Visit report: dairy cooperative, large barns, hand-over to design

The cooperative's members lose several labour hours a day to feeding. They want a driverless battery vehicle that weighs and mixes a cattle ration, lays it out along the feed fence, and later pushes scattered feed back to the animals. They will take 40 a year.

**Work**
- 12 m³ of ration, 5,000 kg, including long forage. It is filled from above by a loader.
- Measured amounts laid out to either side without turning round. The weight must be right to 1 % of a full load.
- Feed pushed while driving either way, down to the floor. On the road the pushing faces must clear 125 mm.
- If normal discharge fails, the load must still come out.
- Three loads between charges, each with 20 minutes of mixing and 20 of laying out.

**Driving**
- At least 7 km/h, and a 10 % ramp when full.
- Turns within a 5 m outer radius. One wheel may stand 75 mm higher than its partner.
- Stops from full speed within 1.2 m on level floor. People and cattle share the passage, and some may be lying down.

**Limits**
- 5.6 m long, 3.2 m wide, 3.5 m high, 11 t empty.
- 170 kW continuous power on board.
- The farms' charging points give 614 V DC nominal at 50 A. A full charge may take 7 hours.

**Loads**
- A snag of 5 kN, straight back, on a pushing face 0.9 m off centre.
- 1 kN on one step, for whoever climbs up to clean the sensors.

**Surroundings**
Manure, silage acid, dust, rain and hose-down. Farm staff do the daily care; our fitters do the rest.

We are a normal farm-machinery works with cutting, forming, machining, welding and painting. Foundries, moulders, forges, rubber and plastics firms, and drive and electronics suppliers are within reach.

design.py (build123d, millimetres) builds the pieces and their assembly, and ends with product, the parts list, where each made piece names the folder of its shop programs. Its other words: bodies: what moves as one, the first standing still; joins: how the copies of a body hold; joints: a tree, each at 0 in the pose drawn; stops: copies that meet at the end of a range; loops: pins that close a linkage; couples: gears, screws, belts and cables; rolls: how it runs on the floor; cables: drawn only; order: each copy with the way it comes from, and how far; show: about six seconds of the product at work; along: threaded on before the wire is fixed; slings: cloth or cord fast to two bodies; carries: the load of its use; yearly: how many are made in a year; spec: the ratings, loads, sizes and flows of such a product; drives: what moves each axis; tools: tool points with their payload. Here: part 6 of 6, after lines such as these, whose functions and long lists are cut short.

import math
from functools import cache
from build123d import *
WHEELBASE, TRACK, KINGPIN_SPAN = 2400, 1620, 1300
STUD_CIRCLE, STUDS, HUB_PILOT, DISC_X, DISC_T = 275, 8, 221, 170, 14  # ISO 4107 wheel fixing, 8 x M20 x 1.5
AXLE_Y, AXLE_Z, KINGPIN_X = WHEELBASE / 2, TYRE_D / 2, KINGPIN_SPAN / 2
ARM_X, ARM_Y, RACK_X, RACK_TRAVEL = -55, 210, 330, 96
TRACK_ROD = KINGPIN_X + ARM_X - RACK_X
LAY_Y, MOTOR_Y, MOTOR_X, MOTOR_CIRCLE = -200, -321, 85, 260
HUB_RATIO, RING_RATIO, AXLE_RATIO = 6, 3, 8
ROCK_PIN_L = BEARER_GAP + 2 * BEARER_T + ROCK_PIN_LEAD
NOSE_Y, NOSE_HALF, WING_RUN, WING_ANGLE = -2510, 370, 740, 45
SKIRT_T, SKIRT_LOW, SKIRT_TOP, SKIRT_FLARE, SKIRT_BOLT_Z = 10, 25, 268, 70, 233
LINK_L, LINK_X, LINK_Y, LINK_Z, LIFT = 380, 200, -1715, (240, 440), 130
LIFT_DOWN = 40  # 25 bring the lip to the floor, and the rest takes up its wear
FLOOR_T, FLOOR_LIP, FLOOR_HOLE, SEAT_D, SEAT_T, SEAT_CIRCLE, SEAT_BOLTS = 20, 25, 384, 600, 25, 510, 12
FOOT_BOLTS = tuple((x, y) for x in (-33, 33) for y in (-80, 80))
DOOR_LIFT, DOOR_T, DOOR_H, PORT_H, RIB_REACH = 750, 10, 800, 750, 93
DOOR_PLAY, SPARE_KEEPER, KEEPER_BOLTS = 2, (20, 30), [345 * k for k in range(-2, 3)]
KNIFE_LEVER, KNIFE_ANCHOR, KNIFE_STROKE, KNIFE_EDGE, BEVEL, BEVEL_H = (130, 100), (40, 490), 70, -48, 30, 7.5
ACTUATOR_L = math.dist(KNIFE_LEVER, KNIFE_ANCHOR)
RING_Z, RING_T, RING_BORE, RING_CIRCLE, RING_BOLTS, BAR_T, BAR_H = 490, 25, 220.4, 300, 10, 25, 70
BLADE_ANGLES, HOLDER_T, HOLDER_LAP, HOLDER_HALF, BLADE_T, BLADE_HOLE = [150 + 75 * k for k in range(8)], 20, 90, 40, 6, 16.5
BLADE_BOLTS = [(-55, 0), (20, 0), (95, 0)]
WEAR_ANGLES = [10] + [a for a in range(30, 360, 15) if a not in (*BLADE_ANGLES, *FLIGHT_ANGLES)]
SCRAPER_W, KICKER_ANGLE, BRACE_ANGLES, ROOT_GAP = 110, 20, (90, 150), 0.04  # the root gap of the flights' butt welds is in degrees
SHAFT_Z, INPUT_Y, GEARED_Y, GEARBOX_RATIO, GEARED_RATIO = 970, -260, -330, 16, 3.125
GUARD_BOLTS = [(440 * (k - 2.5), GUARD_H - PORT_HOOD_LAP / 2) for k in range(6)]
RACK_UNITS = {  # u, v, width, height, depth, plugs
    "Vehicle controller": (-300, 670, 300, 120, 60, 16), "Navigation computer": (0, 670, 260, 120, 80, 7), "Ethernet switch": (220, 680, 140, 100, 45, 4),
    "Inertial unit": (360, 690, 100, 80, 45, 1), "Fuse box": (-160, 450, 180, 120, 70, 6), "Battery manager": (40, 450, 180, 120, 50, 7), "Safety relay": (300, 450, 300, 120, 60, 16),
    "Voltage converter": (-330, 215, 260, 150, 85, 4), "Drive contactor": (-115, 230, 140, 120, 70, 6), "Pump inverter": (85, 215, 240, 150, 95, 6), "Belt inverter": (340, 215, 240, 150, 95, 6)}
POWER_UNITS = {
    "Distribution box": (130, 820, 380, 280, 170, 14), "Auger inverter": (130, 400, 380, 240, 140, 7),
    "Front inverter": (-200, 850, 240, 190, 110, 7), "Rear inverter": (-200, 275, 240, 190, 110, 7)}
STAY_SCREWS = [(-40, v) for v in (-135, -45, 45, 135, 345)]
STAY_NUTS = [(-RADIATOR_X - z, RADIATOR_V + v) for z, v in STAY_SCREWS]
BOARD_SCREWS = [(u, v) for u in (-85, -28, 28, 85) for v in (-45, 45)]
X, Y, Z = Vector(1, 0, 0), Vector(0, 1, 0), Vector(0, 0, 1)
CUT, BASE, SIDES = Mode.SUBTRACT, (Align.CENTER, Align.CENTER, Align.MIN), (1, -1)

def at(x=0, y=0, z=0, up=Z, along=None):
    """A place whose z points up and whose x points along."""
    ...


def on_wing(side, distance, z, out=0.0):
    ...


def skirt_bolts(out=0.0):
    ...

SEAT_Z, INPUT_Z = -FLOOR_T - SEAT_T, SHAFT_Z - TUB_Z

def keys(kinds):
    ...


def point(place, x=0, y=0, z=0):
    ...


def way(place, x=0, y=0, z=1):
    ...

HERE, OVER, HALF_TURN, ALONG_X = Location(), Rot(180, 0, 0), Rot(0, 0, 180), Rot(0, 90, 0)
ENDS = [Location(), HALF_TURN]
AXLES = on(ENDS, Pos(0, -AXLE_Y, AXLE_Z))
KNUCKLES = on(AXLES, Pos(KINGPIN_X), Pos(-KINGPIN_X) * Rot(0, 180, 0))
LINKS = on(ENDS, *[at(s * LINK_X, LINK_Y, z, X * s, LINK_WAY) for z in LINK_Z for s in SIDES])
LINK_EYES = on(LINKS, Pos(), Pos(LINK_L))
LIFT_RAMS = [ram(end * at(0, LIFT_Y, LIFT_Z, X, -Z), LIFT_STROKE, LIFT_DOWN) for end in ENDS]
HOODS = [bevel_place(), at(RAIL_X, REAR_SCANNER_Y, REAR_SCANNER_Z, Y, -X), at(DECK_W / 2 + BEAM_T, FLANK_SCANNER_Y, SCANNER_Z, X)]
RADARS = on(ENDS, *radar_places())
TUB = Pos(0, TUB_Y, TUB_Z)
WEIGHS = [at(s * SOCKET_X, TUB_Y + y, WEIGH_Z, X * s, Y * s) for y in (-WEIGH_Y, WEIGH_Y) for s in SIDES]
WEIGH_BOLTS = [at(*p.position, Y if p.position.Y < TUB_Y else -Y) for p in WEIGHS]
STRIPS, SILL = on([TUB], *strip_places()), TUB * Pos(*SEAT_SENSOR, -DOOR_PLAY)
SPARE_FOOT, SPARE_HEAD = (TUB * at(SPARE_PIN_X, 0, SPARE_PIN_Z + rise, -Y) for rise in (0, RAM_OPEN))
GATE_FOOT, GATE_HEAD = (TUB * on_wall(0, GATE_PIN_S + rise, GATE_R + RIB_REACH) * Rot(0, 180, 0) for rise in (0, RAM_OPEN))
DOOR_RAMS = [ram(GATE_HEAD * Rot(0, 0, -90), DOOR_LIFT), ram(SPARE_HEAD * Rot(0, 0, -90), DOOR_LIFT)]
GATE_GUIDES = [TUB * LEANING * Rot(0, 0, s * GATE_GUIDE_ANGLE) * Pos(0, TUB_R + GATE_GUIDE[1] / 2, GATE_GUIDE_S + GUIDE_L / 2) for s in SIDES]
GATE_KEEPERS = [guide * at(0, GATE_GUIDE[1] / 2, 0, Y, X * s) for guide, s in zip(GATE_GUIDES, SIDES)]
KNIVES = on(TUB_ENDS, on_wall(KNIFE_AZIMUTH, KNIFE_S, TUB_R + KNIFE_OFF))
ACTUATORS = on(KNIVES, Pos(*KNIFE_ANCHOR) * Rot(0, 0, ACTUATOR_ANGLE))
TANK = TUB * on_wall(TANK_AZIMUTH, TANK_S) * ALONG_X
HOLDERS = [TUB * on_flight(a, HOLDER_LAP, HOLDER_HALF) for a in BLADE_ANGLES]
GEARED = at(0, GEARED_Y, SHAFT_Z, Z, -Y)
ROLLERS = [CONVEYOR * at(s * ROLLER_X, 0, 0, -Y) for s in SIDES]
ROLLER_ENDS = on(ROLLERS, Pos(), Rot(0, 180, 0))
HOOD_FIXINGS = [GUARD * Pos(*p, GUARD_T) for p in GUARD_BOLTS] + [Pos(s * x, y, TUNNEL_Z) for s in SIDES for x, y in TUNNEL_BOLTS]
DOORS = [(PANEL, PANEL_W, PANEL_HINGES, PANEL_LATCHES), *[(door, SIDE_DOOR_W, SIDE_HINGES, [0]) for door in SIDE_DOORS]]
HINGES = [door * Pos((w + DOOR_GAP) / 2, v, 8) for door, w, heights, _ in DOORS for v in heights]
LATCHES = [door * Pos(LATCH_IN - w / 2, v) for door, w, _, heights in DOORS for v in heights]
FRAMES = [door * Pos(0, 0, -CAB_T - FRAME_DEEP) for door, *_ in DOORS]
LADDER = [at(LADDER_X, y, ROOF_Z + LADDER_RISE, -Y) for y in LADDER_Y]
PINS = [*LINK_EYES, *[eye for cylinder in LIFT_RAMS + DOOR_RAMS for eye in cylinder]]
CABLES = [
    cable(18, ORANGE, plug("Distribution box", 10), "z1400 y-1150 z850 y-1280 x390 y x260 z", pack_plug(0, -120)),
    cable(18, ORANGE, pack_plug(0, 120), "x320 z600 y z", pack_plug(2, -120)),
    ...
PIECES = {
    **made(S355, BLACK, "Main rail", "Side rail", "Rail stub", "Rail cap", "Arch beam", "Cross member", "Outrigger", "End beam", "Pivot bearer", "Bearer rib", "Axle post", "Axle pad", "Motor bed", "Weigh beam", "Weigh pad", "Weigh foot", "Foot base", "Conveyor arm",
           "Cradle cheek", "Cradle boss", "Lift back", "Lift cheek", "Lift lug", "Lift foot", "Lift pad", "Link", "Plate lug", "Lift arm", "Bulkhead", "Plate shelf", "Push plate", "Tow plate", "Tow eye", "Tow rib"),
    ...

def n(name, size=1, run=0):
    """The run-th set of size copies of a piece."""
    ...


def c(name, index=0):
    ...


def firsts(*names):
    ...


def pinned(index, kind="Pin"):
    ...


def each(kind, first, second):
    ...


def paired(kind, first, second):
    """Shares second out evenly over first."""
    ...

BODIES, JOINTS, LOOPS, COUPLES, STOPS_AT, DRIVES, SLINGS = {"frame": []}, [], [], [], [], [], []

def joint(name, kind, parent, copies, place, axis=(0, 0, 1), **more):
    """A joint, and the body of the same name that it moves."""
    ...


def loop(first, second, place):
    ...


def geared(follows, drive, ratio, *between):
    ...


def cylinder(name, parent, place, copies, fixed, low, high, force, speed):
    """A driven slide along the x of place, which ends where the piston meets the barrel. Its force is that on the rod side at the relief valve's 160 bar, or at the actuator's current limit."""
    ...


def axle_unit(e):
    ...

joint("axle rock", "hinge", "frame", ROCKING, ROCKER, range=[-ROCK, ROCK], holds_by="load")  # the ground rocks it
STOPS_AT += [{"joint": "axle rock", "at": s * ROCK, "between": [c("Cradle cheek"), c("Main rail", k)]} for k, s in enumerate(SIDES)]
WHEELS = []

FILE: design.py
for e, (end, carrier) in enumerate((("front", "axle rock"), ("rear", "frame"))):
    axle, steering, train = AXLES[e], f"{end} steering", []
    cylinder(steering, carrier, axle * Pos(0, ARM_Y), [c("Steering rod", e)], c("Axle housing", e), -RACK_TRAVEL, RACK_TRAVEL, 40000, 40)
    for k, side in enumerate(("right", "left")[::SIDES[e]]):
        i, corner, spin = 2 * e + k, f"{end} {side}", (SIDES[e] * SIDES[k], 0, 0)
        hub, wheel = KNUCKLES[i], f"{corner} wheel"
        joint(f"{corner} knuckle", "hinge", carrier, [c("Knuckle", i), c("Hub seal", i)] + n("Kingpin", 2, i) + n("Hub bearing", 2, i), hub, (0, 0, SIDES[k]))
        joint(f"{corner} track rod", "hinge", steering, [c("Track rod", i)], hub * Pos(ARM_X - TRACK_ROD, ARM_Y))
        loop(f"{corner} track rod", f"{corner} knuckle", hub * Pos(ARM_X, ARM_Y))
        joint(wheel, "hinge", f"{corner} knuckle", [c("Hub", i), c("Wheel rim", i), c("Tyre", i)] + n("Wheel nut", STUDS, i), hub * Pos(TRACK / 2 - KINGPIN_X), spin)
        joint(f"{corner} sun", "hinge", f"{corner} knuckle", [c("Sun shaft", i)], hub * Pos(140), spin)
        joint(f"{corner} half shaft", "hinge", carrier, [c("Half shaft", i)], hub * Pos(-570), spin)
        WHEELS.append([wheel, c("Tyre", i)])
        train += [(wheel, c("Hub", i), 1), (f"{corner} sun", c("Sun shaft", i), HUB_RATIO), (f"{corner} half shaft", c("Half shaft", i), HUB_RATIO)][::SIDES[k]]
    spin = (SIDES[e], 0, 0)
    joint(f"{end} differential", "hinge", carrier, [c("Differential", e)], axle, spin)
    joint(f"{end} layshaft", "hinge", carrier, [c("Layshaft", e)], axle * Pos(0, LAY_Y), spin)
    joint(f"{end} rotor", "hinge", carrier, [c("Input pinion", e), c("Traction rotor", e)], axle * Pos(0, MOTOR_Y), spin)
    train.insert(3, (f"{end} differential", c("Differential", e), HUB_RATIO))  # an open differential, coupled from wheel to wheel as when running straight
    for (drive, driver, before), (follows, follower, after) in zip(train, train[1:]):
        geared(follows, drive, after / before, follower, driver)
    DRIVES.append({"joint": train[0][0], "by": [c("Traction stator", e), c("Traction rotor", e)], "rated": 6000, "peak": 12000, "speed": 346, "brake": True})  # the torque of both wheels together
    geared(f"{end} layshaft", f"{end} differential", -RING_RATIO, c("Layshaft", e), c("Differential", e))
    geared(f"{end} rotor", f"{end} layshaft", -AXLE_RATIO / RING_RATIO, c("Input pinion", e), c("Layshaft", e))

    plate, barrel, eye = f"{end} push plate", *LIFT_RAMS[e]
    for k in range(4):
        joint(f"{end} link {k + 1}", "hinge", "frame", [c("Link", 4 * e + k)] + n("Link bush", 2, 4 * e + k), LINKS[4 * e + k])
    joint(plate, "hinge", f"{end} link 1", [copy for name, size in (("Push plate", 1), ("Plate shelf", 2), ("Bulkhead", 1), ("Plate lug", 4), ("Lift arm", 2), ("Skirt", 1), ("Skirt bolt", 13), ("Hazard tape", 1), ("Cover bolt", 5),
                                                                     ("Radar", 3), ("Radar screw", 6))
                                            for copy in n(name, size, e)] + [copy for k in (8 * e + 1, 8 * e + 3, 8 * e + 5, 8 * e + 7, 17 + 2 * e) for copy in pinned(k)], LINK_EYES[8 * e + 1])
    for k in range(1, 4):
        loop(f"{end} link {k + 1}", plate, LINK_EYES[8 * e + 2 * k + 1])
    joint(f"{end} lift barrel", "hinge", "frame", [c("Lift barrel", e)], barrel)
    cylinder(f"{end} lift", f"{end} lift barrel", eye, [c("Lift rod", e)], c("Lift barrel", e), -LIFT_DOWN, LIFT, 21000, 40)
    loop(f"{end} lift", plate, eye)
    SLINGS.append([c("Cover", e), "frame", plate])

    knife, pivot = f"{end} counter knife", KNIVES[e]
    joint(knife, "hinge", "frame", [c("Counter knife", e)], pivot, (0, 0, -1))
    joint(f"{end} actuator", "hinge", "frame", [c("Actuator motor", e), c("Actuator tube", e)], ACTUATORS[e])
    cylinder(f"{end} knife feed", f"{end} actuator", ACTUATORS[e] * Pos(ACTUATOR_L) * HALF_TURN, [c("Actuator rod", e)] + pinned(3 * e + 2, "Small pin"), c("Actuator tube", e), 0, KNIFE_STROKE, 6000, 10)
    loop(f"{end} knife feed", knife, pivot * Pos(*KNIFE_LEVER))

for k, (name, sheet) in enumerate((("metering", "Metering door-1"), ("spare", "Spare door-1"))):
    barrel, eye = DOOR_RAMS[k]
    joint(f"{name} door", "slide", "frame", [sheet] + n("Door rib", 2, k) + pinned(21 + 2 * k), eye, (-1, 0, 0), range=[0, DOOR_LIFT])
    joint(f"{name} barrel", "hinge", "frame", [c("Door barrel", k)], barrel)
    cylinder(f"{name} lift", f"{name} barrel", eye, [c("Door rod", k)], c("Door barrel", k), 0, DOOR_LIFT, 22000, 50)  # it closes at 60 bar: 14 kN, against 53 that buckle the rod
    loop(f"{name} lift", f"{name} door", eye)

FLIGHTS = firsts("First flight", "Second flight", "Third flight", "Top flight")
joint("auger", "hinge", "frame", firsts("Gearbox output", "Auger tube", "Auger ring", "Lifting bar", "Scraper", "Kicker", "Auger cap", "Cap bolt") + FLIGHTS + n("Flight brace", 2)
      + n("Knife holder", 8) + n("Auger knife", 8) + n("Knife bolt", 8 * len(BLADE_BOLTS)) + n("Wear plate", len(WEAR_ANGLES)) + n("Auger bolt", RING_BOLTS), TUB * Pos(0, 0, 335), (0, 0, -1))
joint("drive line", "hinge", "frame", firsts("Gearbox input", "Drive shaft", "Shaft slider", "Planet carrier") + n("Yoke bolt", 2) + n("Yoke nut", 2), TUB * at(0, INPUT_Y + 60, INPUT_Z, -Y))
joint("auger rotor", "hinge", "frame", firsts("Auger rotor"), GEARED * Pos(440), (1, 0, 0))
geared("drive line", "auger", GEARBOX_RATIO, "Gearbox input-1", "Gearbox output-1")
geared("auger rotor", "drive line", GEARED_RATIO, "Auger rotor-1", "Planet carrier-1")
DRIVES.append({"joint": "auger", "by": ["Auger stator-1", "Auger rotor-1"], "rated": 22000, "peak": 33000, "speed": 180, "brake": False})

SPINDLES = firsts("Drive spindle", "Idler spindle")
for k, name in enumerate(("belt", "idler")):
    joint(name, "hinge", "frame", [c("Roller tube", k), SPINDLES[k]] + n("Lagging", 2, k) + n("Roller disc", 2, k) + n("Bearing insert", 2, k) + n("Set screw", 2, k) + firsts("Key", "Belt motor hub", "Hub spacer", "End washer", "Spindle bolt") * (k == 0), ROLLERS[k])
COUPLES.append({"follows": "idler", "drive": "belt", "between": ["Lagging-1", "Lagging-3"], "belt": "Belt-1"})
DRIVES.append({"joint": "belt", "by": ["Belt motor-1", "Belt motor hub-1"], "rated": 245, "peak": 400, "speed": 870, "brake": False})

joint("ladder", "hinge", "frame", n("Stringer", 2) + n("Rung", 2) + n("Ladder buffer", 2) + n("Buffer bolt", 2) + n("Tube plug", 4), LADDER[0], range=[0, 180], holds_by="hand")
STOPS_AT += [{"joint": "ladder", "at": angle, "between": ["Stringer-1", c("Ladder rest", k)]} for angle, k in ((0, 0), (180, 2))]
BUTTONS = [copy for name, kinds in (("Selector", "S"), ("Main switch", "M"), ("Green button", "G"), ("Red button", "R"), ("White button", "W"), ("Blue button", "B"), ("Amber button", "Y")) for copy in n(name, len(keys(kinds)))]
ON_PANEL = firsts("Screen tray", "Key tray", "Touchscreen", "Screen glass", "Pendant socket", "Socket nut", "Buzzer") + n("Panel nut", 6) + n("Tray screw", 4) + n("Screen screw", 4) + n("Buzzer screw", 2) + BUTTONS + n("Bezel nut", len(BUTTONS))
HUNG = (("control door", "Control door-1", (0, 1, 2), (0, 1), ON_PANEL), ("right panel", "Side door-1", (3, 4), (2,), []), ("left panel", "Vented door-1", (5, 6), (3,), []))
DOOR_FRAMES, SPONGES = ["Control frame-1"] + n("Side frame", 2), ["Door sponge-1"] + n("Side sponge", 2)
for k, (name, sheet, hinges, latches, fittings) in enumerate(HUNG):
    copies = [sheet] + fittings + [c("Hinge leaf", i) for i in hinges] + [copy for i in latches for copy in [c("Latch body", i)] + n("Latch screw", 2, i) + n("Latch nut", 2, i)]
    joint(name, "hinge", "frame", copies, HINGES[hinges[0]], (0, 1, 0), range=[0, 90], holds_by=[c("Latch cam", latches[0]), DOOR_FRAMES[k]],
          after={**{f"latch {i + 1}": 90 for i in latches}, **({"ladder": 180} if k == 1 else {})})
    STOPS_AT += [{"joint": name, "at": 0, "between": [sheet, SPONGES[k]]}, {"joint": name, "at": 90, "between": [sheet, c("Hinge frame", hinges[0])]}]
    for i in latches:
        joint(f"latch {i + 1}", "hinge", name, [c("Latch cam", i)], LATCHES[i], holds_by=[c("Latch cam", i), c("Latch body", i)])  # a quarter turn between the detents inside it

# Welds are MAG: butt welds between the tub's plates and between the flights, fillets elsewhere, with 309L wire at the stainless parts.
# The two plates of each fork are tacked on a jig pin with a spacer between them, and the pin stays in until the welds are cold.
# The cabinet's seams, and the folded corners of its doors, frames, trays and niche, are welded shut; it stands on the deck, and the key tray on its door, in a bead of sealant.
# Screws in tapped holes are set with medium-strength threadlocker.
# Cut edges on tub, decks and cabinet back are broken 0.5 mm by hand before painting; they are drawn sharp.
RAILS, CHEEKS, SHELLS, PARTITION_PAIR = n("Main rail", 2), n("Cradle cheek", 2), firsts("Tub front", "Tub rear"), firsts("Right partition", "Left partition")
GORES, CAB_WALLS, DECKS = firsts("Right gore", "Left gore"), firsts("Cabinet front", "Cabinet back"), firsts("Front deck", "Rear deck")
TUNNEL_WALLS, GUARD_NUTS, TUNNEL_NUTS = firsts("Right tunnel wall", "Left tunnel wall"), n("Guard nut", len(GUARD_BOLTS)), n("Guard nut", len(HOOD_FIXINGS))[len(GUARD_BOLTS):]
JOINS = [
    *each("weld", RAILS, n("Cross member", 6) + n("End beam", 2) + n("Pivot bearer", 2) + DECKS), *paired("weld", RAILS, n("Outrigger", 8)),
    *paired("weld", n("Side rail", 2), n("Outrigger", 2) + n("Outrigger", 2, 2)), *paired("weld", n("Rail stub", 4), n("Outrigger", 2, 1) + n("Outrigger", 2, 3)), *paired("weld", n("End beam", 2)[::-1] * 2, n("Rail stub", 4)),
    *paired("weld", n("Rail stub", 4), n("Rail cap", 8)[::2]), *paired("weld", n("Side rail", 2), n("Rail cap", 8)[1::2]), *paired("weld", n("Arch beam", 4), n("Rail cap", 8)),
    *paired("weld", DECKS[::-1] * 2, n("Arch beam", 4)), *paired("weld", n("Side deck", 2), n("Arch beam", 4)), *paired("weld", n("Side deck", 2), n("Pack nut", 8)), *paired("weld", n("Cross member", 2, 1), n("Lift pad", 4)),
    *paired("weld", n("End beam", 2), DECKS), *paired("weld", RAILS, n("Side deck", 2)), *paired("weld", n("Side rail", 2), n("Side deck", 2)),
    *paired("weld", RAILS, n("Axle post", 2)), *paired("weld", n("Axle post", 2), n("Axle pad", 2, 1)[::-1]),
    *[join for k in range(2) for join in each("weld", [c("Battery tray", k)], n("Outrigger", 2, 2 * k))], *each("weld", ["Motor bed-1"], n("Cross member", 2)),
    *each("weld", ["Weigh beam-1"], n("Side deck", 2)), *each("weld", ["Rear deck-1"], ["Weigh beam-2"] + n("Conveyor arm", 2)), *paired("weld", n("Weigh beam", 2), n("Weigh pad", 4)), ["Side rail-1", "Contact plate-1", "weld"],
    *each("weld", ["Pivot bearer-1", "Cross member-3"], n("Bearer rib", 2)), ["Pivot bearer-2", "Cross member-1", "weld"], *paired("weld", firsts("Conveyor arm", "Side rail"), n("Scanner hanger", 2)),
    *paired("weld", n("Foot base", 4), n("Weigh foot", 4)), *paired("weld", n("Tow plate", 2), n("Tow eye", 2)), *paired("weld", n("Tow plate", 2), n("Tow rib", 4)), *paired("weld", n("Tow eye", 2), n("Tow rib", 4)),
    *each("weld", CHEEKS, ["Cradle boss-1"] + n("Axle pad", 2)), *each("press", ["Cradle boss-1"], n("Cradle bush", 2)),
    *paired("weld", n("Lift back", 2), n("Lift cheek", 8)), *paired("weld", n("Lift back", 2), n("Lift lug", 4)), *paired("weld", n("Lift foot", 4), n("Lift cheek", 8)), *paired("press", n("Link", 8), n("Link bush", 16)),
    *paired("weld", n("Push plate", 2), n("Plate shelf", 4)), *paired("weld", n("Bulkhead", 2), n("Plate shelf", 4)), *paired("weld", n("Bulkhead", 2), n("Plate lug", 8)), *paired("weld", n("Bulkhead", 2), n("Lift arm", 4)),
    *paired("glue", n("Push plate", 2), n("Hazard tape", 2)),
    ["Sensor plate-1", "Sensor collar-1", "glue"], *each("weld", ["Tub floor-1"], firsts("Seat ring", "Sensor plate") + n("Tub beam", 2) + n("Tub spar", 2) + SHELLS), *each("weld", n("Tub beam", 2), n("Tub spar", 2)),
    *paired("weld", n("Tub beam", 2), n("Weigh hanger", 8)), *paired("weld", n("Weigh socket", 4), n("Weigh hanger", 8)), *each("weld", SHELLS, GORES), *paired("weld", SHELLS, n("Rim", 4)),
    *paired("weld", SHELLS, n("Door jamb", 2)), *each("weld", ["Door header-1"], ["Left gore-1"] + n("Door jamb", 2)), *paired("weld", n("Door jamb", 2)[::-1], n("Spare guide", 2)),
    *each("weld", n("Door jamb", 2), ["Curtain rail-1"]), *each("weld", ["Tub rear-1"], n("Metering guide", 2) + n("Metering lug", 2) + ["Tank plate-1"]), *each("weld", ["Wall doubler-1"], ["Left gore-1"] + n("Spare lug", 2)),
    *paired("weld", firsts("Metering door", "Spare door"), n("Door rib", 4)), *paired("weld", SHELLS, n("Knife cheek", 4)), *paired("weld", SHELLS, n("Actuator lug", 4)), *paired("glue", SHELLS, n("Rim tape", 2)),
    *each("weld", ["Auger tube-1"], firsts("Auger ring", "Lifting bar", "Scraper") + FLIGHTS + n("Flight brace", 2)), *paired("weld", FLIGHTS[:3], FLIGHTS[1:]),
    *each("weld", FLIGHTS[:1], firsts("Scraper", "Kicker") + n("Flight brace", 2)), *[[FLIGHTS[a // 180], c("Knife holder", k), "weld"] for k, a in enumerate(BLADE_ANGLES)],
    *[[FLIGHTS[a // 180], c("Wear plate", k), "weld"] for k, a in enumerate(WEAR_ANGLES)],
    *paired("weld", n("Conveyor side", 2), n("Conveyor bed", 2)), *each("weld", n("Conveyor bed", 2), n("Bed tie", 3)),
    *each("weld", n("Conveyor side", 2), n("Bed tie", 3) + n("Belt scraper", 2)), *paired("weld", n("Conveyor side", 2)[::-1], n("Belt skirt", 2)), *paired("weld", n("Conveyor side", 2)[::-1], n("Tension tab", 2)),
    *each("weld", ["Conveyor side-1"], TUNNEL_WALLS), ["Port hood-1", "Hood back-1", "weld"], *each("press", ["Feed guard-1"], GUARD_NUTS), *paired("press", TUNNEL_WALLS, TUNNEL_NUTS),
    ["Conveyor side-2", "Feed guard-1", "weld"], *paired("weld", SPINDLES, n("Roller disc", 4)), *paired("weld", n("Roller tube", 2), n("Roller disc", 4)), *paired("glue", n("Roller tube", 2), n("Lagging", 4)),
    *each("weld", CAB_WALLS, PARTITION_PAIR + n("Side frame", 2)), *paired("weld", PARTITION_PAIR, n("Rack lug", 4)),
    *each("weld", ["Cabinet roof-1"], CAB_WALLS + PARTITION_PAIR + n("Side frame", 2) + firsts("Front rail", "Toe plate", "End rail", "Mast") + n("Ladder lug", 4)),
    *each("weld", ["Cabinet front-1"], firsts("Control frame", "Weigher niche") + n("Hinge frame", 3)), *each("weld", ["Cabinet back-1"], n("Hinge frame", 7)[3:]),
    *[[sheet, c("Hinge leaf", i), "weld"] for _, sheet, hinges, _, _ in HUNG for i in hinges], ["Control door-1", "Screen tray-1", "weld"],
    ["Front rail-1", "Toe plate-1", "weld"], ["End rail-1", "Mid rail-1", "weld"], ["Mast-1", "Mast pole-1", "weld"], *each("weld", ["Camera pad-1"], firsts("Mast", "Cabinet roof")), ["Feed guard-1", "Camera pad-2", "weld"],
    *each("weld", ["Lidar guard-1"], firsts("Mast pole", "Lidar lid")), *each("weld", n("Stringer", 2), n("Rung", 2)),
    *each("glue", ["Cabinet roof-1"], n("Ladder rest", 4)), *each("glue", ["Cabinet front-1"], ["Top tape-1"] + n("Edge tape", 6)), *paired("glue", DOOR_FRAMES, SPONGES),
    *each("glue", ["Pendant-1"], n("Pendant magnet", 2)), *each("magnet", ["Cabinet front-1"], n("Pendant magnet", 2)),
    *each("press", ["Cabinet back-1"], n("Back nut", 8 + len(STAY_NUTS))), *paired("weld", firsts("Front deck", "Right partition", "Weigh beam", "Tub beam"), n("Earth stud", 4)),
    *paired("weld", PARTITION_PAIR, n("Cabinet nut", 6)), *paired("press", n("Stringer", 2), n("Tube plug", 4)), ["Camera pad-1", "Camera grommet-1", "press"], *each("press", ["Equipment plate-1"], n("Standoff", len(BOARD_SCREWS))),
]


# ---------------------------------------------------------------- order of assembly

def put(copies, source=None, travel=300):
    copies = [copies] if isinstance(copies, str) else copies
    return {"put": copies, **({} if source is None else {"from": list(source), "travel": travel})}


def via(copies, *moves):
    return {"put": [copies] if isinstance(copies, str) else copies, "path": [list(move) for move in moves]}


def sprung(copies):
    """Strips, split rings and the laced belt are opened to go on."""
    return {"put": copies, "in_place": "opened"}


def group(name, *steps):
    return {"group": name, "steps": list(steps)}


def out(place, x=0, y=0, z=1):
    return Vector(*way(place, x, y, z))


def pin_steps(index, place, kind="Pin"):
    pin, keeper = pinned(index, kind)
    return [put(pin, out(place), 100 if kind == "Pin" else 50), put(keeper, -out(place), 40)]


def axle_steps(e):
    side = X * SIDES[e]
    motor = [c("Traction stator", e), c("Traction rotor", e), c("Parking brake", e)]
    return [group(f"axle {e + 1}", put(axle_unit(e)), put(motor, side, 500), put(n("Traction bolt", 4, e), side, 400)), put(f"@axle {e + 1}", -Z, 600), put(n("Axle bolt", 8, e), -Z, 150)]


def wheel_steps(i):
    side = out(KNUCKLES[i], 1, 0, 0)
    return [put([c("Wheel rim", i), c("Tyre", i)], side, 600), put(n("Wheel nut", STUDS, i), side, 300)]


def bracket_steps(e):
    """The feet are drawn up to their pads first; the play in the beam's holes takes up the rest."""
    ahead = -Y * SIDES[e]
    return [group(f"lift bracket {e + 1}", put(c("Lift back", e)), put(n("Lift cheek", 4, e) + n("Lift lug", 2, e), -ahead), put(n("Lift foot", 2, e), Z),
                  put([c("Lift barrel", e), c("Lift rod", e)], -ahead), *pin_steps(16 + 2 * e, LIFT_RAMS[e][0])),
            put(f"@lift bracket {e + 1}", -Z, 700), put(n("Lift bolt", 4, e), -Z, 500), put(n("Beam bolt", 4, e), ahead, 100),
            group(f"tow eye {e + 1}", put(c("Tow plate", e)), put(c("Tow eye", e), ahead, 100), put(n("Tow rib", 2, e), ahead, 200)), put(f"@tow eye {e + 1}", ahead, 100), put(n("Tow bolt", 4, e), ahead, 200)]


def scanner_steps(k):
    side = out(HOODS[k])
    return [put(c("Scanner hood", k), side), put(n("Hood screw", 2, k), side), *[put(c("Scanner grommet", k), side, 200)] * (k < 2),
            put([c("Scanner head", k), c("Scanner base", k)], side), put(n("Scanner screw", 2, k), Z, 100)]


def plate_steps(e):
    ahead, steps = -Y * SIDES[e], []
    for k in range(4 * e, 4 * e + 4):
        steps += [group(f"link {k + 1}", put(c("Link", k)), put(n("Link bush", 2, k), X, 60)), put(f"@link {k + 1}", ahead, 500), *pin_steps(2 * k, LINK_EYES[2 * k])]
    steps += [group(f"push plate {e + 1}", put(c("Push plate", e)), put(n("Plate shelf", 2, e), -ahead, 900), put(c("Bulkhead", e), -ahead, 500), put(n("Plate lug", 4, e) + n("Lift arm", 2, e), -ahead, 500),
                    via(c("Radar", 3 * e + 1), ahead * -250, X * 430, ahead * -700), *[put(c("Radar", k), out(RADARS[k]), 100) for k in (3 * e, 3 * e + 2)],
                    *[put(n("Radar screw", 2, k), out(RADARS[k]), 100) for k in range(3 * e, 3 * e + 3)],
                    put(c("Skirt", e), ahead, 900), *[put(c("Skirt bolt", 13 * e + k), out(ENDS[e] * p), 80) for k, p in enumerate(skirt_bolts())], put(c("Hazard tape", e), ahead, 900)),
              put(f"@push plate {e + 1}", ahead, 900)]
    for k in reversed(range(4 * e, 4 * e + 4)):
        side = out(LINK_EYES[2 * k + 1])
        steps += [via(c("Pin", 2 * k + 1), side * 100, -Z * 400), put(c("Pin nut", 2 * k + 1), -side, 40)]
    return steps + [*pin_steps(17 + 2 * e, LIFT_RAMS[e][1]), put(c("Cover", e), ahead, 700), put(n("Cover screw", 7, e) + n("Cover bolt", 5, e), ahead, 80)]


def knife_steps(e):
    radial = out(KNIVES[e], 1, 0, 0)
    return [put(c("Counter knife", e), radial), *pin_steps(3 * e, KNIVES[e], "Small pin"), put([c("Actuator motor", e), c("Actuator tube", e), c("Actuator rod", e)], radial),
            *pin_steps(3 * e + 1, KNIVES[e], "Small pin"), *pin_steps(3 * e + 2, KNIVES[e], "Small pin")]


def door_steps(k, sheet):
    """The door goes in from outside, after all welding on the tub; its bolted keepers shut it in."""
    return [group(f"door {k + 1}", put(sheet), put(n("Door rib", 2, k), -out((GATE_FOOT, SPARE_FOOT)[k], 1, 0, 0))), put(f"@door {k + 1}", (Y, -X)[k], 400)]


def ram_steps(k):
    """The spare door's cylinder is lowered in behind the curtain's rail."""
    barrel, eye = DOOR_RAMS[k]
    moves = [-out(GATE_FOOT, 1, 0, 0) * 300] if k == 0 else [-X * 60, Y * 70, Z * 1800]
    return [via([c("Door barrel", k), c("Door rod", k)], *moves), *pin_steps(20 + 2 * k, barrel), *pin_steps(21 + 2 * k, eye)]


def cell_steps(k):
    """The foot rides on its load cell, and is bolted down only where the tub's weight has set it."""
    side, across = out(WEIGHS[k]), out(WEIGH_BOLTS[k])
    return [group(f"load cell {k + 1}", put(c("Foot base", k)), put(c("Weigh foot", k), Z), put(c("Weigh bar", k), side, 400)), put(f"@load cell {k + 1}", side, 400),
            put(c("Weigh bolt", k), across, 160), put(c("Weigh nut", k), -across, 40)]


def roller_steps(k):
    ends = [(i, out(ROLLER_ENDS[i])) for i in (2 * k, 2 * k + 1)]
    return [group(f"roller {k + 1}", put(c("Roller tube", k)), put(SPINDLES[k], -Y, 1000), *[put(c("Roller disc", i), end) for i, end in ends],
                  *[step for i, end in ends for step in (put(c("Lagging", i), end, 600), put(c("Nip guard", i), end), put([c("Bearing housing", i), c("Bearing insert", i)], end),
                                                         put(c("Set screw", i), out(ROLLER_ENDS[i], 1, 0, 0), 100))]),
            put(f"@roller {k + 1}", X * SIDES[k], 500), *[put(n("Bearing bolt", 2, i), end, 150) for i, end in ends]]


def stop_unit(k):
    return [c("Stop box", k), c("Stop button", k), c("Start button", k)]


def latch_steps(i):
    return [via([c("Latch body", i), c("Latch cam", i)], out(LATCHES[i], 1, 0, 0) * 22, out(LATCHES[i]) * 120), put(n("Latch screw", 2, i), out(LATCHES[i]), 60), via(n("Latch nut", 2, i), -out(LATCHES[i]) * 55, -Z * 750)]


def hung_steps(k, *fittings):
    """A door is welded, painted and fitted out on the bench, offered up open, and pinned; then its latches are set to the frame."""
    name, sheet, hinges, latches, _ = HUNG[k]
    ahead, pivot = out(DOORS[k][0]), HINGES[hinges[0]]
    return [group(name, put(sheet), put([c("Hinge leaf", i) for i in hinges], ahead, 60), *fittings),
            {**put(f"@{name}", ahead), "turn": {"at": point(pivot), "axis": way(pivot, 0, 1, 0), "angle": 88}}, put([c("Hinge pin", i) for i in hinges], Z, 60),
            *[step for i in latches for step in latch_steps(i)]]


ORDER = [
    put("Main rail-1"), put(n("Cross member", 6), -X), put(n("Pivot bearer", 2), -X), put("Main rail-2", -X), put(n("Bearer rib", 2), Z), put(n("Outrigger", 8), Z),
    *[step for k, s in enumerate(SIDES) for step in (put([c("Side rail", k)] + n("Rail stub", 2, k), X * s), put(n("Rail cap", 4, k), X * s), put(n("Arch beam", 2, k), Z))], put(n("Lift pad", 4), -Z),
    put("End beam-1", -Y), put("End beam-2", Y), put(n("Axle post", 2), -Z), put(n("Axle pad", 2, 1), -Z), put(n("Battery tray", 2), -Z, 700), put("Contact plate-1", X), put("Motor bed-1", Z),
    put(DECKS, Z), *[step for k in range(2) for step in (group(f"side deck {k + 1}", put(c("Side deck", k)), put(n("Pack nut", 4, k), -Z, 40)), put(f"@side deck {k + 1}", Z))],
    put(n("Weigh beam", 2) + n("Conveyor arm", 2), Z), put(n("Weigh pad", 4), Z),
    put("Scanner hanger-1", -Z), put("Scanner hanger-2", X), put(["Earth stud-1", "Earth stud-3"], Z),
    sprung(n("Deck trim", 2) + firsts("Deck entry", "Deck grommet")),
    *[step for k, s in enumerate(SIDES) for step in (put(n("Pack pad", 2, k), Z, 40), put(n("Pad sleeve", 4, k), Z, 40), put(c("Battery pack", k), X * s, 900))], put(n("Upper pack bolt", 8), Z, 400),
    *[step for k, s in enumerate(SIDES) for step in (put(n("Pack pad", 2, 2 + k), X * s, 800), via(n("Pad sleeve", 4, 2 + k), Z * 20, X * s * 800), put(c("Battery pack", 2 + k), X * s, 900))], put(n("Pack bolt", 8), -Z, 100),
    put("Contact block-1", X, 100), put(n("Contact screw", 4), X, 100),

    group("cabinet",
          put("Cabinet front-1"), put("Weigher niche-1", Y), put("Control frame-1", Y), put(n("Side frame", 2), Y), put(PARTITION_PAIR, Y, 900), put(n("Cabinet nut", 6), Z, 100), put(n("Rack lug", 4), Y, 600), put("Earth stud-2", X, 100),
          group("cabinet back", put("Cabinet back-1"), put(n("Back nut", 4), Y, 100), put(n("Back nut", 8 + len(STAY_NUTS))[4:], -Y, 100)), put("@cabinet back", Y), put("Cabinet roof-1", Z),
          group("end rail", put("End rail-1"), put("Mid rail-1", -Z)), put("@end rail", Z), put(["Front rail-1"] + n("Ladder lug", 4), Z), put("Toe plate-1", Y, 100),
          put("Mast-1", Z), put("Camera pad-1", -Y), put("Mast pole-1", Z), put("Lidar guard-1", Z), put("Lidar lid-1", Z),
          *[put(c("Hinge frame", i), out(p), 100) for i, p in enumerate(HINGES)],
          sprung(firsts("Back trim", "Low trim", "Right entry", "Left entry", "Bay entry", "Niche entry")), put("Bleed grommet-1", Y, 60), *[put(sponge, out(p), 60) for sponge, p in zip(SPONGES, FRAMES)],
          group("rack", put("Equipment plate-1"), put(n("Standoff", len(BOARD_SCREWS)), Y, 40), put(firsts("Valve board", *RACK_UNITS), -Y, 150),
                put(n("Board screw", len(BOARD_SCREWS)) + n("Rack screw", 4 * len(RACK_UNITS)), -Y, 150)),
          put("@rack", -Y, 500), put(n("Rack bolt", 4), -Y, 500),
          put(["Weigher-1"] + n("Weigher glass", 2), -Y), put(n("Weigher screw", 2), Y, 60),
          put(firsts(*POWER_UNITS), X, 600), put(n("Inverter screw", 4 * len(POWER_UNITS)), X, 600),
          put(firsts("Door station", "Station stop") + n("Station button", 3), Y, 150), put(n("Station screw", 2), -Y, 60), put("Cooler-1", -Y, 200), put(n("Cooler screw", 4), -Y, 200),
          put("Valve bank-1", -X, 200), put(n("Valve screw", 4), -X, 200), put("Charging inlet-1", Y, 200), put(n("Inlet screw", 4), Y, 200),
          group("key tray", put("Key tray-1"), put(BUTTONS + ["Pendant socket-1"], -Y, 100), put(n("Bezel nut", len(BUTTONS)) + ["Socket nut-1"], Y, 100)),
          *hung_steps(0, put("Screen tray-1", Y), put("@key tray", Y, 200), put("Buzzer-1", -Y, 60), put(n("Tray screw", 4) + n("Buzzer screw", 2), -Y, 60), put(n("Panel nut", 6), Y, 100),
                      put(firsts("Touchscreen", "Screen glass"), -Y, 150), put(n("Screen screw", 4), Y, 100)),
          *hung_steps(1), *hung_steps(2),
          put(stop_unit(0), -Y, 150), put(stop_unit(1), -Y, 150), put(n("Stop screw", 4), Y, 60), group("pendant", put("Pendant-1"), put(n("Pendant magnet", 2), Y, 40)), put("@pendant", -Y, 150),
          put("Camera grommet-1", -Y, 60), put(firsts("Camera", "Top tape") + n("Edge tape", 6), -Y, 150),
          put(n("Camera screw", 2), -Y, 100), put(firsts("Lidar", "Lidar window"), -Y, 200), put(n("Lidar screw", 2), -Z, 100),
          put(n("Antenna", 2) + n("Ladder rest", 4), Z), put(n("Antenna bolt", 2), -Z, 60),
          group("ladder", put("Stringer-1"), put(n("Rung", 2), Y), put("Stringer-2", Y), put(n("Ladder buffer", 2), -X, 100), put(n("Buffer bolt", 2), X, 100),
                put(n("Tube plug", 4)[::2], -X, 40), put(n("Tube plug", 4)[1::2], -Z, 40)),
          put("@ladder", Z, 900), put(n("Ladder pin", 2), -Y, 100), put(n("Ladder nut", 2), Y, 100)),

    group("tub",
          put("Tub floor-1"), put(firsts("Seat ring", "Sensor plate") + n("Tub beam", 2), -Z), put(n("Tub spar", 2), -Z), put(n("Weigh hanger", 8) + ["Earth stud-4"], -Z),
          *[put(c("Weigh socket", k), out(p), 300) for k, p in enumerate(WEIGHS)], put("Tub front-1", -Y, 1500), put("Right gore-1", X), put("Tub rear-1", Y, 1500), put("Left gore-1", -X),
          put(n("Rim", 4)[0], Z), put(n("Rim", 4)[1], Z), put(n("Rim", 4)[2], Z), put(n("Rim", 4)[3], Z), put(n("Door jamb", 2), -X), put("Door header-1", -X), put(n("Spare guide", 2), -X), put(firsts("Curtain rail", "Wall doubler"), -X),
          *[put(c("Metering guide", k), out(p, 0, 1, 0)) for k, p in enumerate(GATE_GUIDES)], put("Tank plate-1", out(TANK)), put(n("Metering lug", 2), Y), put(n("Spare lug", 2), -X),
          *[put(n("Knife cheek", 2, e) + n("Actuator lug", 2, e), out(KNIVES[e], 1, 0, 0)) for e in range(2)], put("Sensor collar-1", Z, 40), *door_steps(0, "Metering door-1"), *door_steps(1, "Spare door-1"),
          *[put(copies, out(p), 100) for k, p in enumerate(GATE_KEEPERS) for copies in (c("Metering keeper", k), n("Keeper bolt", len(KEEPER_BOLTS), k))],
          *[step for k, s in enumerate(SIDES) for step in (via(c("Spare keeper", k), -X * 60, Z * 1700), put(n("Jamb bolt", len(KEEPER_BOLTS), k), Y * s, 60))], put("Seat sensor-1", -Z, 100), put("Sensor nut-1", -Z, 100),
          *ram_steps(0), *ram_steps(1), *[put(copies, out(p), 60) for k, p in enumerate(STRIPS) for copies in (c("Curtain strip", k), n("Curtain bolt", 2, k))],
          *knife_steps(0), *knife_steps(1), put("Rim tape-1", -Y, 500), put("Rim tape-2", Y, 500), put("Oil tank-1", out(TANK)), put(n("Tank bolt", 2), out(TANK)),
          put(firsts("Gearbox housing", "Gearbox output", "Gearbox input", "Gearbox seal") + n("Gearbox bearing", 2), -Z, 900), put(n("Gearbox bolt", SEAT_BOLTS), -Z), put(firsts("Drive shaft", "Shaft slider"), -Y, 900),
          put("Yoke bolt-1", -Z, 150), via("Yoke nut-1", Z * 35, X * 100, -Z * 400), *[step for k in range(4) for step in cell_steps(k)]),
    group("conveyor",
          put("Conveyor side-1"), put(n("Bed tie", 3) + n("Belt scraper", 2), Y), put(n("Conveyor bed", 2), Y), put("Conveyor side-2", Y), put(n("Belt skirt", 2), Z), put("Tension tab-1", Y), put("Tension tab-2", -Y), put(["Feed guard-1"] + TUNNEL_WALLS, Z), put("Camera pad-2", Y),
          put(GUARD_NUTS, -Y, 40), put(TUNNEL_NUTS, -Z, 40), *roller_steps(0), *roller_steps(1), put("Hub spacer-1", -Y), put("Key-1", X, 100),
          put(firsts("Belt motor", "Belt motor hub", "Torque bush", "Torque pin"), -Y), via("Torque bolt-1", Y * 100, X * 70, -Z * 300), put("End washer-1", -Y, 60), put("Spindle bolt-1", -Y, 60),
          sprung(["Belt-1"]), put("Jam nut-1", Y, 100), put("Jam nut-2", -Y, 100), via("Tension bolt-1", X * 120, Y * 200), via("Tension bolt-2", X * 120, -Y * 200),
          put(stop_unit(2), Y, 150), put(stop_unit(3), Y, 150), put(n("Stop screw", 4, 1), -Y, 60),
          put("Camera-2", Y, 100), put(n("Camera screw", 2, 1), Y, 100)),
    put("@conveyor", Z, 600), put(n("Conveyor bolt", 4), Z, 100),
    put(n("Foot shim", 4), Z), put("@tub", Z, 1500), *[via(n(name, len(FOOT_BOLTS), k), Z * 60, out(p) * 700) for k, p in enumerate(WEIGHS) for name in ("Foot washer", "Foot bolt")],
    via(firsts("Auger stator", "Auger rotor", "Planet carrier"), -Y * 1600), via(n("Motor bolt", 4), Z * 280, -Y * 1600), put("Yoke bolt-2", -Z, 400), via("Yoke nut-2", Z * 35, -X * 100, -Z * 1000),
    group("port hood", put("Port hood-1"), put("Hood back-1", Y)), put("@port hood", Y, 900), put(n("Guard bolt", len(GUARD_BOLTS)), Y, 60), put(n("Guard bolt", len(HOOD_FIXINGS))[len(GUARD_BOLTS):], Z, 60),
    put(firsts("Power pack", "Buffer battery"), Z, 700), put(n("Deck bolt", 6), -Z, 700), via("@cabinet", Z * 700, -Y * 900), put(n("Cabinet bolt", 6), -Z, 700),
    group("radiator", put("Radiator stay-1"), put(firsts("Radiator", "Header tank"), X), put(n("Cooler screw", 4, 1) + n("Header screw", 4), X)), via("@radiator", X * 120, Y * 60, X * 700), via(n("Stay screw", len(STAY_SCREWS)), Y * 120, -X * 1600),

    group("cradle", put("Cradle boss-1"), put("Cradle cheek-1", -Y, 150), put("Cradle cheek-2", Y, 150), put(n("Axle pad", 2), -Z, 150), put("Cradle bush-1", -Y, 150), put("Cradle bush-2", Y, 150), put("Grease nipple-1", X, 40)),
    put("@cradle", -Z, 400), group("cradle pin", put("Cradle pin-1"), put("Pin flag-1", -Y, 40), put(n("Flag screw", 2), -Y, 60)), put("@cradle pin", -Y, ROCK_PIN_L + 10), put("Flag bolt-1", -Y, 100),
    *bracket_steps(0), *bracket_steps(1), *axle_steps(0), *axle_steps(1), *[step for i in range(4) for step in wheel_steps(i)], *plate_steps(0), *plate_steps(1),
    *[step for k in range(len(HOODS)) for step in scanner_steps(k)],

    group("auger", put("Auger tube-1"), put("Auger ring-1", -Z, 600), put("Lifting bar-1", Z), *[put(flight, Y * SIDES[k % 2], 1300) for k, flight in enumerate(FLIGHTS)], put("Scraper-1", -Y + X, 400),
          put("Kicker-1", X, 600), *[put(c("Flight brace", k), out(Rot(0, 0, a), 1, 0, 0), 900) for k, a in enumerate(BRACE_ANGLES)], put(n("Knife holder", 8) + n("Wear plate", len(WEAR_ANGLES)), Z, 100)),
    via("@auger", Z * 700, -X * 90, Z * 1500), put(n("Auger bolt", RING_BOLTS), Z, 1700), put("Auger cap-1", Z, 900), put("Cap bolt-1", Z, 900),

    *[step for k, p in enumerate(HOLDERS) for step in (put(c("Auger knife", k), out(p), 100), put(n("Knife bolt", len(BLADE_BOLTS), k), out(p), 100))],
]

product = {
    "name": "Feed mixing and pushing robot, 12 m3",
    "yearly": 40,
    "pieces": PIECES, "bodies": BODIES, "joins": JOINS, "joints": JOINTS, "loops": LOOPS, "couples": COUPLES, "stops": STOPS_AT, "slings": SLINGS, "drives": DRIVES, "cables": CABLES, "order": ORDER,
    "rolls": {"along": [0, -1, 0], "wheels": WHEELS},
    "tools": [{"on": "Tub floor-1", "at": point(TUB, 0, 0, 800), "payload_kg": 5000}],
    "carries": [{"on": ["Tub floor-1"], "newtons": 49000}],
    "show": [
        {"move": {"front lift": LIFT, "rear lift": LIFT, "auger": 180, "front knife feed": KNIFE_STROKE, "rear knife feed": KNIFE_STROKE}, "seconds": 1.2},
        {"move": {"front steering": RACK_TRAVEL, "rear steering": -RACK_TRAVEL, "auger": 360}, "seconds": 1},
        {"move": {"front steering": 0, "rear steering": 0, "front lift": -SKIRT_LOW, "rear lift": -SKIRT_LOW, "metering lift": 600, "auger": 540}, "seconds": 1.2},
        {"move": {"roll": 1500, "auger": 900, "belt": 1700}, "seconds": 2, "steady": True},
        {"move": {"metering lift": 0, "spare lift": 500, "front knife feed": 0, "rear knife feed": 0}, "seconds": 1.2}],
    "spec": {"size": [None, 5060, 3180], "grams": 9800000, "volts": 614, "watts": 170000,
             "loads": [{"on": "Push plate-1", "newtons": 5000, "way": [0, 1, 0], "at": point(on_wing(1, WING_RUN, SKIRT_TOP))}, {"on": "Rung-2", "newtons": 1000, "way": [0, 0, -1]}]},
}
